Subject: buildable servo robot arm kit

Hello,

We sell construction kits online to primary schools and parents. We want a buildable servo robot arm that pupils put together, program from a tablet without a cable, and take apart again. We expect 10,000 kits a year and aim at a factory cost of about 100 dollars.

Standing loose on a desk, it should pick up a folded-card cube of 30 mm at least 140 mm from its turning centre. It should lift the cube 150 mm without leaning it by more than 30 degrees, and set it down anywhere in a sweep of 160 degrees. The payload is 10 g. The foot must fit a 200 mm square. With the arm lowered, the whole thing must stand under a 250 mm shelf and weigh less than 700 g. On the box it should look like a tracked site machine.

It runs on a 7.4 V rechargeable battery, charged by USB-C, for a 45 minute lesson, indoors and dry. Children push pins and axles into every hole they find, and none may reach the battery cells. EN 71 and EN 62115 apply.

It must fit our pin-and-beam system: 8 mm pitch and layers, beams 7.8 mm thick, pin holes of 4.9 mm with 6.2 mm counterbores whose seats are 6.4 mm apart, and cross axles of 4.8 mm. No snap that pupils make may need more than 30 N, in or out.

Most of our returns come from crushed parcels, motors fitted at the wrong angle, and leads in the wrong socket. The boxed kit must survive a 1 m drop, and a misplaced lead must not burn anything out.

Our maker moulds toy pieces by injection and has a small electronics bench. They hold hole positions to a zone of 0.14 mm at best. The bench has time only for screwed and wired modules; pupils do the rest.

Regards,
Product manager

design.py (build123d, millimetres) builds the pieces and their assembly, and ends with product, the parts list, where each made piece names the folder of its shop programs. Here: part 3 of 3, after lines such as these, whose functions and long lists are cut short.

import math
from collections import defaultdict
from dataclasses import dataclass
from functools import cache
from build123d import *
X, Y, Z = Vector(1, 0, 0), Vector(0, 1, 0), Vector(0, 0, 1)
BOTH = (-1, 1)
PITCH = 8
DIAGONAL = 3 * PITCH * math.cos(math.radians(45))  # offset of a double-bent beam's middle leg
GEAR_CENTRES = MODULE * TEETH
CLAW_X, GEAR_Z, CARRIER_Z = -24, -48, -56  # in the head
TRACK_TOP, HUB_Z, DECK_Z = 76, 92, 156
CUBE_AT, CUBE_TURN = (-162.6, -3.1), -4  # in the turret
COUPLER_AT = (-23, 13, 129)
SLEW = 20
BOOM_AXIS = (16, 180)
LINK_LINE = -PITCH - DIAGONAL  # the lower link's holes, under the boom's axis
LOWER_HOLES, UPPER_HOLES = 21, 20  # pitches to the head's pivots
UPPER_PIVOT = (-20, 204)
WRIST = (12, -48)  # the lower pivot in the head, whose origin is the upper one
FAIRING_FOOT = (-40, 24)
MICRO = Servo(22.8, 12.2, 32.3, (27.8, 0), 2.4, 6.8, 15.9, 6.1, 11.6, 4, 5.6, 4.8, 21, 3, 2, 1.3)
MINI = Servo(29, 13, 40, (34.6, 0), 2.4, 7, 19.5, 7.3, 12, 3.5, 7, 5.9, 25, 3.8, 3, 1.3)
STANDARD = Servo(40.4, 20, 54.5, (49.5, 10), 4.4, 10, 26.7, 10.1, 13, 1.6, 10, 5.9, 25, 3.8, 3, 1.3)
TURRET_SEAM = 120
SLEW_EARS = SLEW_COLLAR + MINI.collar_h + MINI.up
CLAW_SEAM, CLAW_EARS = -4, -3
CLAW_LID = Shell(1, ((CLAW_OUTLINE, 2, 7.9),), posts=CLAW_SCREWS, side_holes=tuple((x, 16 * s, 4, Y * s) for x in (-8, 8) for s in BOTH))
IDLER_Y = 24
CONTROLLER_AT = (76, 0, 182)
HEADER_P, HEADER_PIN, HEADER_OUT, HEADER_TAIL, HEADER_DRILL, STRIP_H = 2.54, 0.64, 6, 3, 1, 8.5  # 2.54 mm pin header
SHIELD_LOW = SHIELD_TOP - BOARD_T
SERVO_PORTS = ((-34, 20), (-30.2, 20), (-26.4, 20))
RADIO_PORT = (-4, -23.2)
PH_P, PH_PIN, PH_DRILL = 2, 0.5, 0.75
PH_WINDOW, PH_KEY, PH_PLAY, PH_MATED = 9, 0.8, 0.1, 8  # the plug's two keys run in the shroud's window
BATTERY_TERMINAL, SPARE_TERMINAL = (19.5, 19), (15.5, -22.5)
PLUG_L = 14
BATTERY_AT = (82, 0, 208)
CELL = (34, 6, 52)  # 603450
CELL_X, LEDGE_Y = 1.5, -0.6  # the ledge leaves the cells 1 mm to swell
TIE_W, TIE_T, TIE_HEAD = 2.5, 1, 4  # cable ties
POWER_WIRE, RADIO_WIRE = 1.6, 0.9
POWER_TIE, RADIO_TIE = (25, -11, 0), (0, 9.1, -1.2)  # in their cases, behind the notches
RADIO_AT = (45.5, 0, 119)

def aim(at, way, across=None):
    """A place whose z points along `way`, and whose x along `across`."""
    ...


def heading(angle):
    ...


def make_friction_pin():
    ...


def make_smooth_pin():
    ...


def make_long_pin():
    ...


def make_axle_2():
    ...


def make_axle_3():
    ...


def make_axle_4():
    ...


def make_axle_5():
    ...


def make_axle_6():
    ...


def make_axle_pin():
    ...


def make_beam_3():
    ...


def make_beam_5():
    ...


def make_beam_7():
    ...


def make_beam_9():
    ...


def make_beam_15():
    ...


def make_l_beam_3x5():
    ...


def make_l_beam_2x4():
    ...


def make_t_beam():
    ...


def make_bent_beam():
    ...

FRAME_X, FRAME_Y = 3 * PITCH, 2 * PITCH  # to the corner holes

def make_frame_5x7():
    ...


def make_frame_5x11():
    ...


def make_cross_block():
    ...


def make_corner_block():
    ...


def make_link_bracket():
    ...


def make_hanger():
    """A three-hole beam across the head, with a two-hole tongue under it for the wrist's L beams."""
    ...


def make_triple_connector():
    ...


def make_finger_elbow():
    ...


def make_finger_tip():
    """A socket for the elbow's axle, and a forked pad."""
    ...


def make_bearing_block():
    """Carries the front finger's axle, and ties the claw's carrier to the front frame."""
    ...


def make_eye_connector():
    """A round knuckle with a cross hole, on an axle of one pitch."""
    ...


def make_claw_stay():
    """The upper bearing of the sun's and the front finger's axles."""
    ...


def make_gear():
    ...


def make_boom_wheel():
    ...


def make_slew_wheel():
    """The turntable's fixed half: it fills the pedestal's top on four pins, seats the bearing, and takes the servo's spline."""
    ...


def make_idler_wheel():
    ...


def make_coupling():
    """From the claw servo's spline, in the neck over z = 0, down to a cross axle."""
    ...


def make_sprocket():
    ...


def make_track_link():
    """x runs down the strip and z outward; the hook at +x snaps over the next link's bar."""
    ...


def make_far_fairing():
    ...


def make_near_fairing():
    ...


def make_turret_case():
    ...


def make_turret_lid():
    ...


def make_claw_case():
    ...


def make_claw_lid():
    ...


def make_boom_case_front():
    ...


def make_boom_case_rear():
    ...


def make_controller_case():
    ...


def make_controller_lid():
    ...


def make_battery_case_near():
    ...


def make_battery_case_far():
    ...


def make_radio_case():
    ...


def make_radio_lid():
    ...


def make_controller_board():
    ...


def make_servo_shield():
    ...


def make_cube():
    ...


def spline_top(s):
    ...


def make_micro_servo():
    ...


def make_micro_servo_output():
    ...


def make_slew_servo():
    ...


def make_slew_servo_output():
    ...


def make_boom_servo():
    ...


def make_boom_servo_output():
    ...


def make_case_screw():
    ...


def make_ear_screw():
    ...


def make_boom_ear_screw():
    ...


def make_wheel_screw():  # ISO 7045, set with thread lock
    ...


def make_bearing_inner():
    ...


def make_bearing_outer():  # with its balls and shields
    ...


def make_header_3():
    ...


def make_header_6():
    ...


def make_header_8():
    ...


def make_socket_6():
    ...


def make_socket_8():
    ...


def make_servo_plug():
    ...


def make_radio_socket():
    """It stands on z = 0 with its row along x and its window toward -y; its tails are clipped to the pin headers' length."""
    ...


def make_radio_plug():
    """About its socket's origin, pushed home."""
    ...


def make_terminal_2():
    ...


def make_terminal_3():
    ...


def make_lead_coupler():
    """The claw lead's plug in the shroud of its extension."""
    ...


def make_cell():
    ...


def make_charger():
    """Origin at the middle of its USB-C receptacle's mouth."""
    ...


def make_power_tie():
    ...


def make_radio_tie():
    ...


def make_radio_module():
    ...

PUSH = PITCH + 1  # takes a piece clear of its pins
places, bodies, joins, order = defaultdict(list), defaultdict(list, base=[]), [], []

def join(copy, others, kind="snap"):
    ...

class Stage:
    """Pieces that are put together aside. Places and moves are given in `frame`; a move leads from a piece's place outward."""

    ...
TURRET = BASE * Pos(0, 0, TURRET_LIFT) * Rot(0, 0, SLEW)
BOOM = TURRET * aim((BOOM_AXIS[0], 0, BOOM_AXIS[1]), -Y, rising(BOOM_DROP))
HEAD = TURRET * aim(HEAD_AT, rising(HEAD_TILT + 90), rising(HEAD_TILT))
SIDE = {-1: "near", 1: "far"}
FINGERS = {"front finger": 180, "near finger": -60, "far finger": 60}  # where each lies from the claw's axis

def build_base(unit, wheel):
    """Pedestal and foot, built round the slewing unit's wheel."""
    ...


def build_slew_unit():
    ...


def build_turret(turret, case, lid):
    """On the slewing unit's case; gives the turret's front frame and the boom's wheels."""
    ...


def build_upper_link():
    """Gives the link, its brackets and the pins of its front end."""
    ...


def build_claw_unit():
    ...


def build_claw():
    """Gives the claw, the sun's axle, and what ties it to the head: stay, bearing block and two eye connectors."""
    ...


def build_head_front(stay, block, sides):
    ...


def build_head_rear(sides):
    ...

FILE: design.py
def build_head():
    """The head on its upper link; gives them, the link's brackets and the lower pivots."""
    head = Stage("head", HEAD, "head")
    side_frame = lambda s: aim((-FRAME_X, 3 * PITCH * s, -FRAME_Y), Y, X)
    lid_pins = lambda s: [(CLAW_X + x, 20 * s, 0) for x, y, *_ in CLAW_LID.side_holes if y > 0]
    sides = {1: head.put("Frame 5x7", side_frame(1))}
    unit, lid, coupling = build_claw_unit()
    join(lid, head.pins(lid_pins(1), -Y, sides[1]))
    head.fit(unit, -Y * PUSH)
    link, brackets, pivots = build_upper_link()
    head.fit(link, -Y * PUSH)
    join(sides[1], pivots[1])
    sides[-1] = head.put("Frame 5x7", side_frame(-1), -Y * PUSH, on=head.pins(lid_pins(-1), -Y, lid) + pivots[-1])
    claw, axle, stay, block, tails = build_claw()
    head.fit(claw, -Z * PUSH)
    join(coupling, [axle], "press")
    head.fit(build_head_front(stay, block, sides), -X * PUSH)
    rear, pivots = build_head_rear(sides)
    head.fit(rear, X * 2 * PITCH)
    head.put("Axle 6", aim((WRIST[0] - PITCH, 0, CARRIER_Z), Y), -Y * 7 * PITCH, on=tails, kind="press")
    for s in BOTH:
        pin = head.pins([(FAIRING_FOOT[0], FAIRING_FOOT[1] * s, PITCH / 2)], Z, sides[s])
        head.put(f"{SIDE[s].capitalize()} fairing", Pos(), Z * PUSH, on=pin)
    return head, brackets, pivots


def build_lower_link(s, wheel, pivot):
    link = Stage(f"{SIDE[s]} link", BOOM, "boom" if s < 0 else "far boom")
    out = -Z * s
    hole = lambda k, layer, up=0: Vector(-DIAGONAL - k * PITCH, LINK_LINE + up * PITCH) + out * layer * PITCH
    arm = link.put("White beam 15", Pos(hole(7, 4)))
    long = link.put("Long pin", aim(hole(5, 4.5), -out), out * (PUSH + PITCH), on=[arm], kind="press")
    crank = link.put("Bent beam", Pos(hole(0, 5)), out * PUSH, on=[long, *link.pins([hole(0, 4.5)], out, arm)])
    ell = link.put("L beam 3x5", Pos(hole(5, 3)), -out * PUSH, on=[long, *link.pins([hole(7, 3.5)], -out, arm)])
    stub = link.several("Axle pin", [aim(hole(5, 3.5, 1), -out)], out * PUSH, ell)
    horn = link.put("Bent beam", Pos(hole(5, 4, 3)) * Rot(0, 0, 180) * Pos(-DIAGONAL, -DIAGONAL), out * PUSH, on=link.pins([hole(5, 3.5, 3)], out, ell))
    join(horn, stub, "press")
    arm = link.put("White beam 9", Pos(hole(16, 3)), -out * PUSH, on=link.pins([hole(k, 3.5) for k in (12, 14)], -out, arm))
    arm = link.put("Grey beam 5", Pos(hole(LOWER_HOLES - 2, 2)), -out * PUSH, on=link.pins([hole(k, 2.5) for k in (17, 20)], -out, arm))
    pins = link.pins([out * 4.5 * PITCH - Y * PITCH], -out, crank)
    join(wheel, pins + link.several("Axle pin", [aim(out * 4.5 * PITCH + Y * PITCH, -out)], -out * PUSH, crank, "press"))
    join(arm, pivot)
    return link


def build_robot():
    robot = Stage("robot", TURRET, "turret")
    unit, case, lid, wheel = build_slew_unit()
    robot.fit(build_base(unit, wheel))
    front_frame, wheels = build_turret(robot, case, lid)
    head, brackets, pivots = build_head()
    for pin, bracket in zip(robot.pins([(0, FRAME_Y * s, UPPER_PIVOT[1] - PITCH / 2) for s in BOTH], Z, front_frame), brackets):
        join(bracket, [pin])
    robot.fit(head, Z * PUSH)
    for s in BOTH:
        robot.fit(build_lower_link(s, wheels[s], pivots[s]), Y * s * PUSH)
    robot.put("Cube", Location((*CUBE_AT, -TURRET.position.Z), (0, 0, CUBE_TURN)), -Z * 2 * PITCH, body="head")
    order.extend(robot.steps)


# ---------------------------------------------------------------- leads

SERVO_COLOURS = ("#4a2a1c", "#c8381e", "#f09a28")  # ground, supply, signal
RADIO_COLOURS = ("#202020", "#e8e8e8", "#707070", "#202020", "#c8381e", "#4a2a1c")
POWER_COLOURS = ("#202020", "#c8381e")

def ribbon(colours, d, route, ends, spread=(0, 0)):
    """Wires side by side. route: (stage, point), with the way across the ribbon where that is set anew; ends: its way at both ends; spread: the contacts' pitch there."""
    points = [Vector(stage.point(*at)) for stage, at, *_ in route]
    ways = [Vector(route[0][0].way(ends[0])), *(((b - a).normalized() + (c - b).normalized()).normalized() for a, b, c in zip(points, points[1:], points[2:])), Vector(route[-1][0].way(ends[1]))]
    pitches = [spread[0] or d, *[d] * (len(route) - 2), spread[1] or d]
    wires, across = [{"d": d, "finish": f"{colour} plastic", "through": []} for colour in colours], None
    for (stage, _, *anew), point, way, pitch in zip(route, points, ways, pitches):
        across = Vector(stage.way(anew[0])) if anew else across
        across = (across - way * across.dot(way)).normalized()
        for k, wire in enumerate(wires):
            wire["through"].append([stage.body, [round(v, 2) for v in point + across * pitch * (k - (len(wires) - 1) / 2)], [round(v, 3) for v in way]])
    return wires


def leads():
    t, head, link = Stage("", TURRET, "turret"), Stage("", HEAD, "head"), Stage("", TURRET, "upper link")
    shell = Stage("", TURRET * aim(RADIO_AT, X, Y), "turret")
    box, unit = Stage("", TURRET * aim(BATTERY_AT, -Y, X), "turret"), Stage("", TURRET * Pos(CONTROLLER_AT), "turret")
    plugs = [(unit, (*at, SHIELD_LOW - HEADER_P - PLUG_L), Y) for at in SERVO_PORTS]
    top, bottom = ((t, tuple(Vector(COUPLER_AT) + Z * PLUG_L * s), Y) for s in (1, -1))
    claw = [(head, (CLAW_X + MICRO.axis - 1.5, 0, CLAW_SEAM + CLAW_EARS + MICRO.down - 4), Y), (head, (-12, 0, 5.2)), (head, (-4, 0, 6.4)), (head, (4.6, 0, 9.4)), (link, (-129, 2, 137.6), Y - Z),
            (link, (-113, 4, 151.5)), (link, (-98.5, 4, 164.3)), (link, (-83.5, 4, 175)), (link, (-69, 3, 184.3)), (link, (-52, 2, 194.2)), (link, (-37.7, 0, 201), Y),
            (link, (-28, 0, 205.9)), (link, (-20, 0, 207.9)), (t, (-16.1, 0, 203.6)), (t, (-18.8, 1, 190)), (t, (-21.5, 4, 175), Y - X), (t, (-23.5, 8, 159)), (t, (-23, 12.6, 149), Y), top]
    extension = [bottom, (t, (-25.5, 12, 109.5)), (t, (-35, 9, 107), Y - Z), (t, (-45.5, 8, 108)), (t, (-50, 8, 117), Y / 2 - X), (t, (-46, 7, 126.4)), (t, (-35, 4, 134.5)), (t, (-10, 4, 141)),
                 (t, (10, -2, 143.5)), (t, (27, -13, 145.5)), (t, (47, -22, 143.3)), (t, (56.8, -23, 137)), (t, (58, -23, 130)), (t, (50, -23, 125.2)), (t, (38.5, -23, 128)),
                 (t, (33, -19, 135)), (t, (29, -8, 139.5)), (t, (27, 6, 140)), (t, (30, 17, 137.5)), (t, (36, 20, 135), Y), plugs[0]]
    slew = [(t, (1.5 - MINI.axis, 0, TURRET_SEAM + SLEW_EARS + MINI.down - 4), Y), (t, (-11, 0, 131.7)), (t, (-17, 0, 131)), (t, (-26, 0, 129.6), Y + Z), (t, (-36, -5, 129.5), Z), (t, (-32, -12, 130.6)), (t, (-20, -13, 131.5)),
            (t, (0, -13, 131.5)), (t, (22, -13, 132.5)), (t, (38, -13, 133.8)), (t, (52, -11, 133.6)), (t, (63, -9, 129.5)), (t, (74, -9, 130)), (t, (84, -9, 131.8)), (t, (94, -4, 128.8)),
            (t, (97, 9, 123)), (t, (88, 20, 118)), (t, (72, 22, 117)), (t, (58, 21, 124), Y), (t, (50.5, 20, 133)), plugs[2]]
    boom = [(t, (BOOM_AXIS[0], 6.4, BOOM_AXIS[1] - STANDARD.axis + 1.5), X), (t, (BOOM_AXIS[0], 6.4, 159)), (t, (15, 7, 150)), (t, (14, 11, 141)), (t, (20, 15, 134.5), Y),
            (t, (31, 19, 131.5)), (t, (40, 20, 131.6)), (t, (44.7, 20, 135.5)), plugs[1]]
    radio = [(unit, (*RADIO_PORT, SHIELD_LOW - PH_MATED), X), (t, (71, -21, 139)), (t, (66, -16, 134.5)), (t, (59, -10, 137)), (t, (53, -3, 141), Y), (t, (46.5, 0, 139.5)),
             (t, (44.3, 0, 135), Y), *((shell, tuple(Vector(RADIO_TIE) + Y * TIE_W / 2 * s), X) for s in (2, 1, -1)), (t, (44.4, 0, 126.2)), (t, (46.4, 0, 123.5)), (t, (49.7, 0, 122.9))]
    power = [(box, (9, -12.4, 4), Z), (box, (15, -11.6, 2.6)), *((box, tuple(Vector(POWER_TIE) + X * x)) for x in (-3.5, 0, 3.5)), (t, (117, 1, 195)), (t, (120, 4, 185)), (t, (120, 10, 165)), (t, (115, 16, 154.8)),
             (t, (105, 19, 153)), (unit, (BATTERY_TERMINAL[0] - 1, BATTERY_TERMINAL[1], SHIELD_LOW - 3.8), -Y)]
    cells = [[(box, (CELL_X - CELL[0] / 2, LEDGE_Y + CELL[1] * (k + 0.5), z), Z), (box, (-19.7, 6 * k - 2, z)), (box, (-19, -8, z)), (box, (-12, -12.4, z))] for k, z in enumerate((3, 8))]
    return [*ribbon(SERVO_COLOURS, MICRO.wire, claw, (X, -Z), (0, HEADER_P)),
            *ribbon(SERVO_COLOURS, MICRO.wire, extension, (-Z, Z), (HEADER_P, HEADER_P)),
            *ribbon(SERVO_COLOURS, MINI.wire, slew, (-X, Z), (0, HEADER_P)),
            *ribbon(SERVO_COLOURS, STANDARD.wire, boom, (-Z, Z), (0, HEADER_P)),
            *ribbon(RADIO_COLOURS, RADIO_WIRE, radio, (-Z, X), (PH_P, 1.27)),
            *ribbon(POWER_COLOURS, POWER_WIRE, power, (X, -X), (2.54, 5.08)),
            *(wire for route in cells for wire in ribbon(POWER_COLOURS, 1.3, route, (-X, X)))]


# ---------------------------------------------------------------- the product

GREY, DARK, WHITE, BLACK = "#aeb2b4 plastic", "#5b5f61 plastic", "#f6f3e8 plastic", "#1c1d1f plastic"
BLUE, TAN, SKY, GREEN = "#2f6fc4 plastic", "#dccc9f plastic", "#6aa5d0 plastic", "#9fe23f plastic"
ABS, POM = "ABS", "acetal (POM)"


def made(folder, material, finish, **more):
    return {"folder": folder, "material": material, "finish": finish, **more}


def bought(name, grams, finish=BLACK, **more):
    return {"bought": name, "grams": grams, "finish": finish, **more}


def spline_thread(s, pitch):
    return [{"male": False, "d": s.screw, "pitch": pitch, "from": [0, 0, spline_top(s)], "to": [0, 0, spline_top(s) - s.spline_h - 1.3]}]


def hinge(name, on, moves, stage, at, axis, **more):
    return {"name": name, "type": "hinge", "on": on, "moves": moves, "at": stage.point(*at), "axis": stage.way(axis), **more}


if __name__ == "__main__":
    build_robot()
    frame_5x7, frame_5x11, beam_15, beam_9 = make_frame_5x7(), make_frame_5x11(), make_beam_15(), make_beam_9()
    beam_7, beam_5, beam_3, bent_beam, l_beam_3x5 = make_beam_7(), make_beam_5(), make_beam_3(), make_bent_beam(), make_l_beam_3x5()
    l_beam_2x4, t_beam, cross_block, corner_block = make_l_beam_2x4(), make_t_beam(), make_cross_block(), make_corner_block()
    link_bracket, hanger, track_link, sprocket = make_link_bracket(), make_hanger(), make_track_link(), make_sprocket()
    friction_pin, smooth_pin, long_pin, axle_pin = make_friction_pin(), make_smooth_pin(), make_long_pin(), make_axle_pin()
    axle_2, axle_3, axle_4, axle_5, axle_6 = make_axle_2(), make_axle_3(), make_axle_4(), make_axle_5(), make_axle_6()
    gear, triple_connector, bearing_block, eye_connector = make_gear(), make_triple_connector(), make_bearing_block(), make_eye_connector()
    claw_stay, finger_elbow, finger_tip, near_fairing = make_claw_stay(), make_finger_elbow(), make_finger_tip(), make_near_fairing()
    far_fairing, slew_wheel, boom_wheel, idler_wheel = make_far_fairing(), make_slew_wheel(), make_boom_wheel(), make_idler_wheel()
    coupling, turret_case, turret_lid, boom_case_front = make_coupling(), make_turret_case(), make_turret_lid(), make_boom_case_front()
    boom_case_rear, claw_case, claw_lid, controller_case = make_boom_case_rear(), make_claw_case(), make_claw_lid(), make_controller_case()
    controller_lid, battery_case_near, battery_case_far = make_controller_lid(), make_battery_case_near(), make_battery_case_far()
    radio_case, radio_lid, controller_board, servo_shield = make_radio_case(), make_radio_lid(), make_controller_board(), make_servo_shield()
    cube, micro_servo, micro_servo_output, boom_servo = make_cube(), make_micro_servo(), make_micro_servo_output(), make_boom_servo()
    boom_servo_output, slew_servo, slew_servo_output = make_boom_servo_output(), make_slew_servo(), make_slew_servo_output()
    case_screw, ear_screw, boom_ear_screw = make_case_screw(), make_ear_screw(), make_boom_ear_screw()
    bearing_inner, bearing_outer = make_bearing_inner(), make_bearing_outer()
    wheel_screw, header_3, header_6, socket_6 = make_wheel_screw(), make_header_3(), make_header_6(), make_socket_6()
    servo_plug, radio_plug, terminal_2, terminal_3 = make_servo_plug(), make_radio_plug(), make_terminal_2(), make_terminal_3()
    lead_coupler, cell, charger, power_tie = make_lead_coupler(), make_cell(), make_charger(), make_power_tie()
    radio_tie, radio_module, radio_socket = make_radio_tie(), make_radio_module(), make_radio_socket()
    header_8, socket_8 = make_header_8(), make_socket_8()
    assembly = Compound(children=[
        *[place * frame_5x7 for place in places["Frame 5x7"]],  # Frame 5x7
        *[place * frame_5x11 for place in places["Leg frame"]],  # Leg frame
        *[place * beam_15 for place in places["White beam 15"]],  # White beam 15
        *[place * beam_9 for place in places["White beam 9"]],  # White beam 9
        *[place * beam_7 for place in places["White beam 7"]],  # White beam 7
        *[place * beam_7 for place in places["Dark beam 7"]],  # Dark beam 7
        *[place * beam_5 for place in places["Grey beam 5"]],  # Grey beam 5
        *[place * beam_3 for place in places["Dark beam 3"]],  # Dark beam 3
        *[place * bent_beam for place in places["Bent beam"]],  # Bent beam
        *[place * l_beam_3x5 for place in places["L beam 3x5"]],  # L beam 3x5
        *[place * l_beam_2x4 for place in places["L beam 2x4"]],  # L beam 2x4
        *[place * t_beam for place in places["T beam"]],  # T beam
        *[place * cross_block for place in places["Cross block"]],  # Cross block
        *[place * corner_block for place in places["Corner block"]],  # Corner block
        *[place * link_bracket for place in places["Link bracket"]],  # Link bracket
        *[place * hanger for place in places["Hanger"]],  # Hanger
        *[place * track_link for place in places["Track link"]],  # Track link
        *[place * sprocket for place in places["Sprocket"]],  # Sprocket
        *[place * friction_pin for place in places["Friction pin"]],  # Friction pin
        *[place * smooth_pin for place in places["Smooth pin"]],  # Smooth pin
        *[place * long_pin for place in places["Long pin"]],  # Long pin
        *[place * long_pin for place in places["Grey long pin"]],  # Grey long pin
        *[place * axle_pin for place in places["Axle pin"]],  # Axle pin
        *[place * axle_pin for place in places["Tan axle pin"]],  # Tan axle pin
        *[place * axle_2 for place in places["Axle 2"]],  # Axle 2
        *[place * axle_3 for place in places["Axle 3"]],  # Axle 3
        *[place * axle_3 for place in places["Grey axle 3"]],  # Grey axle 3
        *[place * axle_4 for place in places["Axle 4"]],  # Axle 4
        *[place * axle_5 for place in places["Axle 5"]],  # Axle 5
        *[place * axle_6 for place in places["Axle 6"]],  # Axle 6
        *[place * gear for place in places["Gear"]],  # Gear
        *[place * triple_connector for place in places["Triple connector"]],  # Triple connector
        *[place * bearing_block for place in places["Bearing block"]],  # Bearing block
        *[place * eye_connector for place in places["Eye connector"]],  # Eye connector
        *[place * claw_stay for place in places["Claw stay"]],  # Claw stay
        *[place * finger_elbow for place in places["Finger elbow"]],  # Finger elbow
        *[place * finger_tip for place in places["Finger tip"]],  # Finger tip
        *[place * near_fairing for place in places["Near fairing"]],  # Near fairing
        *[place * far_fairing for place in places["Far fairing"]],  # Far fairing
        *[place * slew_wheel for place in places["Slew wheel"]],  # Slew wheel
        *[place * boom_wheel for place in places["Boom wheel"]],  # Boom wheel
        *[place * idler_wheel for place in places["Idler wheel"]],  # Idler wheel
        *[place * coupling for place in places["Coupling"]],  # Coupling
        *[place * turret_case for place in places["Turret case"]],  # Turret case
        *[place * turret_lid for place in places["Turret lid"]],  # Turret lid
        *[place * boom_case_front for place in places["Boom case front"]],  # Boom case front
        *[place * boom_case_rear for place in places["Boom case rear"]],  # Boom case rear
        *[place * claw_case for place in places["Claw case"]],  # Claw case
        *[place * claw_lid for place in places["Claw lid"]],  # Claw lid
        *[place * controller_case for place in places["Controller case"]],  # Controller case
        *[place * controller_lid for place in places["Controller lid"]],  # Controller lid
        *[place * battery_case_near for place in places["Battery case near"]],  # Battery case near
        *[place * battery_case_far for place in places["Battery case far"]],  # Battery case far
        *[place * radio_case for place in places["Radio case"]],  # Radio case
        *[place * radio_lid for place in places["Radio lid"]],  # Radio lid
        *[place * controller_board for place in places["Controller board"]],  # Controller board
        *[place * servo_shield for place in places["Servo shield"]],  # Servo shield
        *[place * cube for place in places["Cube"]],  # Cube
        *[place * micro_servo for place in places["Micro servo"]],  # Micro servo
        *[place * micro_servo_output for place in places["Micro servo output"]],  # Micro servo output
        *[place * boom_servo for place in places["Boom servo"]],  # Boom servo
        *[place * boom_servo_output for place in places["Boom servo output"]],  # Boom servo output
        *[place * slew_servo for place in places["Slew servo"]],  # Slew servo
        *[place * slew_servo_output for place in places["Slew servo output"]],  # Slew servo output
        *[place * bearing_inner for place in places["Slew bearing inner"]],  # Slew bearing inner
        *[place * bearing_outer for place in places["Slew bearing outer"]],  # Slew bearing outer
        *[place * case_screw for place in places["Case screw"]],  # Case screw
        *[place * ear_screw for place in places["Ear screw"]],  # Ear screw
        *[place * boom_ear_screw for place in places["Boom ear screw"]],  # Boom ear screw
        *[place * wheel_screw for place in places["Slew screw"]],  # Slew screw
        *[place * wheel_screw for place in places["Boom screw"]],  # Boom screw
        *[place * header_3 for place in places["Header 3"]],  # Header 3
        *[place * header_6 for place in places["Header 6"]],  # Header 6
        *[place * header_8 for place in places["Header 8"]],  # Header 8
        *[place * socket_6 for place in places["Stack socket"]],  # Stack socket
        *[place * socket_8 for place in places["Stack socket 8"]],  # Stack socket 8
        *[place * servo_plug for place in places["Servo plug"]],  # Servo plug
        *[place * radio_socket for place in places["Radio socket"]],  # Radio socket
        *[place * radio_plug for place in places["Radio plug"]],  # Radio plug
        *[place * terminal_2 for place in places["Battery terminal"]],  # Battery terminal
        *[place * terminal_3 for place in places["Spare terminal"]],  # Spare terminal
        *[place * lead_coupler for place in places["Lead coupler"]],  # Lead coupler
        *[place * cell for place in places["Cell"]],  # Cell
        *[place * charger for place in places["Charger"]],  # Charger
        *[place * power_tie for place in places["Power lead tie"]],  # Power lead tie
        *[place * radio_tie for place in places["Radio lead tie"]],  # Radio lead tie
        *[place * radio_module for place in places["Radio module"]],  # Radio module
    ])

    turret, head = Stage("", TURRET, "turret"), Stage("", HEAD, "head")
    micro, standard = "hobby servo micro 13 g, metal gears, 5 V, 0.18 N m", "hobby servo standard 55 g, metal gears, 5 V, 1 N m"
    mini = "hobby servo mini 22 g, metal gears, ball bearing, 5 V, 0.4 N m"
    product = {
        "name": "Kibernetik servo robot arm kit",
        "yearly": 10000,
        "pieces": {
            "Frame 5x7": made("frame_5x7", ABS, GREY),
            "Leg frame": made("frame_5x11", ABS, GREY),
            "White beam 15": made("beam_15", ABS, WHITE),
            "White beam 9": made("beam_9", ABS, WHITE),
            "White beam 7": made("beam_7", ABS, WHITE),
            "Dark beam 7": made("beam_7", ABS, DARK),
            "Grey beam 5": made("beam_5", ABS, GREY),
            "Dark beam 3": made("beam_3", ABS, DARK),
            "Bent beam": made("bent_beam", ABS, GREY),
            "L beam 3x5": made("l_beam_3x5", ABS, GREY),
            "L beam 2x4": made("l_beam_2x4", ABS, GREY),
            "T beam": made("t_beam", ABS, GREY),
            "Cross block": made("cross_block", POM, GREY),
            "Corner block": made("corner_block", POM, DARK),
            "Link bracket": made("link_bracket", ABS, BLACK),
            "Hanger": made("hanger", ABS, BLACK),
            "Track link": made("track_link", POM, BLACK),
            "Sprocket": made("sprocket", ABS, BLACK),
            "Friction pin": made("friction_pin", POM, BLACK),
            "Smooth pin": made("smooth_pin", POM, GREY),
            "Long pin": made("long_pin", POM, BLUE),
            "Grey long pin": made("long_pin", POM, GREY),
            "Axle pin": made("axle_pin", POM, BLACK),
            "Tan axle pin": made("axle_pin", POM, TAN),
            "Axle 2": made("axle_2", POM, BLACK),
            "Axle 3": made("axle_3", POM, BLACK),
            "Grey axle 3": made("axle_3", POM, GREY),
            "Axle 4": made("axle_4", POM, BLACK),
            "Axle 5": made("axle_5", POM, TAN),
            "Axle 6": made("axle_6", POM, BLACK),
            "Gear": made("gear", POM, DARK),
            "Triple connector": made("triple_connector", ABS, BLACK),
            "Bearing block": made("bearing_block", ABS, GREY),
            "Eye connector": made("eye_connector", POM, BLACK),
            "Claw stay": made("claw_stay", ABS, BLACK),
            "Finger elbow": made("finger_elbow", ABS, BLACK),
            "Finger tip": made("finger_tip", ABS, BLACK),
            "Near fairing": made("near_fairing", ABS, WHITE),
            "Far fairing": made("far_fairing", ABS, WHITE),
            "Slew wheel": made("slew_wheel", POM, BLACK),
            "Boom wheel": made("boom_wheel", POM, BLACK),
            "Idler wheel": made("idler_wheel", POM, BLACK),
            "Coupling": made("coupling", POM, BLACK),
            "Turret case": made("turret_case", ABS, BLACK),
            "Turret lid": made("turret_lid", ABS, BLACK),
            "Boom case front": made("boom_case_front", ABS, BLACK),
            "Boom case rear": made("boom_case_rear", ABS, BLACK),
            "Claw case": made("claw_case", ABS, BLACK),
            "Claw lid": made("claw_lid", ABS, BLACK),
            "Controller case": made("controller_case", ABS, BLACK),
            "Controller lid": made("controller_lid", ABS, BLACK),
            "Battery case near": made("battery_case_near", ABS, BLACK),
            "Battery case far": made("battery_case_far", ABS, BLACK),
            "Radio case": made("radio_case", ABS, SKY),
            "Radio lid": made("radio_lid", ABS, SKY),
            "Controller board": made("controller_board", "FR4", "green"),
            "Servo shield": made("servo_shield", "FR4", "black"),
            "Cube": bought("folded card cube 30 mm", 1.5, GREEN, material="card", prop=True, flexible=True),
            "Micro servo": bought(micro, 12.7, "#35457f plastic"),
            "Micro servo output": bought(micro, 0.7, "brass", threads=spline_thread(MICRO, 0.4)),
            "Boom servo": bought(standard, 53.8),
            "Boom servo output": bought(standard, 1.2, "brass", threads=spline_thread(STANDARD, 0.5)),
            "Slew servo": bought(mini, 21),
            "Slew servo output": bought(mini, 1, "brass", threads=spline_thread(MINI, 0.5)),
            "Slew bearing inner": {"bought": "BEARING 6801"},
            "Slew bearing outer": {"bought": "BEARING 6801"},
            "Case screw": {"bought": "TAPPING 2.2x6.5"},
            "Ear screw": {"bought": "TAPPING 2.2x9.5"},
            "Boom ear screw": {"bought": "TAPPING 2.9x9.5"},
            "Slew screw": {"bought": "ISO7045 M3x6"},
            "Boom screw": {"bought": "ISO7045 M3x6"},
            "Header 3": bought("three-way pin strip, 2.54 mm, 3 A", 0.2),
            "Header 6": bought("six-way pin strip, 2.54 mm, 3 A", 0.4),
            "Header 8": bought("eight-way pin strip, 2.54 mm, 3 A", 0.5),
            "Stack socket": bought("six-way socket strip, 2.54 mm, 3 A", 0.6),
            "Stack socket 8": bought("eight-way socket strip, 2.54 mm, 3 A", 0.8),
            "Servo plug": bought("servo lead plug, 3 crimp contacts, 2.54 mm pitch, 3 A", 0.5),
            "Radio socket": bought("six-way shrouded header JST B6B-PH-K, black, keyed, 2 mm pitch, 2 A", 0.3),
            "Radio plug": bought("lead plug JST PHR-6, keyed, 6 crimp contacts, 2 mm pitch, 2 A", 0.4, WHITE),
            "Battery terminal": bought("two-way screw terminal, 5.08 mm, 10 A", 1.8, "#58a868 plastic"),
            "Spare terminal": bought("three-way screw terminal, 5.08 mm, 10 A", 2.7, "#58a868 plastic"),
            "Lead coupler": bought("servo extension lead plug and socket, 3 contacts, 3 A", 1.3),
            "Cell": bought("protected lithium polymer cell 603450, 3.7 V 1.2 Ah, 5 C, with thermistor", 21, "aluminium"),
            "Charger": bought("2S lithium charger module, USB-C, with protection, balancing and on/off button; charges at 8.4 V 0.6 A, gives 3 A", 5, "#1f4f9a plastic"),
            "Power lead tie": bought("cable tie 2.5 mm, nylon", 0.1, WHITE),
            "Radio lead tie": bought("cable tie 2.5 mm, nylon, trimmed", 0.1, WHITE),
            "Radio module": bought("Bluetooth serial module 5 V 0.2 W", 1.5, "#1f4f9a plastic"),
        },
        "bodies": dict(bodies),
        "joins": joins,
        "joints": [
            hinge("slew", "base", "turret", turret, (0, 0, HUB_Z + 12), Z, range=[-90 - SLEW, 90 - SLEW]),
            hinge("boom", "turret", "boom", turret, (BOOM_AXIS[0], -4 * PITCH, BOOM_AXIS[1]), Y, range=[-5, 60]),
            # The three hinges of the four-bar follow the boom.
            hinge("wrist", "boom", "head", head, (WRIST[0], -12, WRIST[1]), Y),
            hinge("far wrist", "head", "far boom", head, (WRIST[0], 12, WRIST[1]), Y),
            hinge("upper link", "head", "upper link", head, (0, 0, 0), Y),
            hinge("claw", "head", "sun", head, (CLAW_X, 0, GEAR_Z), -Z, range=[-20, 60]),  # it closes past 0 only when empty
            *(hinge(name, "head", name, head, tuple(Vector(CLAW_X, 0, GEAR_Z) + heading(bearing) * GEAR_CENTRES), Z) for name, bearing in FINGERS.items()),
        ],
        "loops": [{"between": ["upper link", "turret"], "at": turret.point(UPPER_PIVOT[0], 0, UPPER_PIVOT[1]), "axis": turret.way(Y)},
                  {"between": ["far boom", "turret"], "at": turret.point(BOOM_AXIS[0], IDLER_Y, BOOM_AXIS[1]), "axis": turret.way(Y)}],
        "couples": [{"follows": name, "drive": "claw", "ratio": 1, "between": [f"Gear-{k + 1}", "Gear-4"]} for k, name in enumerate(FINGERS)],
        # Peak is each servo's stall torque, and rated about a third of it. Without power the boom sinks to the table.
        "drives": [{"joint": "slew", "by": ["Slew servo-1", "Slew servo output-1"], "rated": 0.13, "peak": 0.4, "speed": 400, "brake": False},
                   {"joint": "boom", "by": ["Boom servo-1", "Boom servo output-1"], "rated": 0.35, "peak": 1.0, "speed": 300, "brake": False},
                   {"joint": "claw", "by": ["Micro servo-1", "Micro servo output-1"], "rated": 0.06, "peak": 0.18, "speed": 500, "brake": False}],
        "tools": [{"on": "Triple connector-1", "at": head.point(CLAW_X, 0, -88), "payload_kg": 0.01}],  # between the three finger tips, under their carrier
        # Battery rail: two 603450 cells in series, 7.4 V, 3 A, through the charger's protection and its on/off button behind the push tab, which is the stop; red and black lead to the far green terminal.
        # Servo rail: 5 V, 3 A, from the shield's step-down converter behind its 3 A fuse. It also feeds the controller through the stack headers, and the radio.
        # Slew servo (0.9 A stalled): port 3. Boom servo (1.4 A): port 2. Claw servo (0.6 A): port 1, by the extension lead.
        # Each servo has its own driver and potentiometer, and takes its pulse from the ATmega328P on the orange wire. Radio: the six-wire lead to the keyed serial port.
        # The radio's state wire resets the controller into its boot program when a link opens; the button under the shield does so by hand.
        # The claw's lead lies loose: what it draws at full lift comes out of the extension's loop in front of the turret.
        "cables": leads(),
        "order": order,
        "show": [{"move": {"boom": 45}, "seconds": 1.1}, {"move": {"slew": 65}, "seconds": 1.1}, {"move": {"boom": 0}, "seconds": 1},
                 {"move": {"claw": 55}, "seconds": 0.6}, {"move": {"claw": 0}, "seconds": 0.6}, {"move": {"boom": 55, "slew": -45}, "seconds": 1.6}],
        "spec": {"grams": 600, "volts": 7.4},
    }
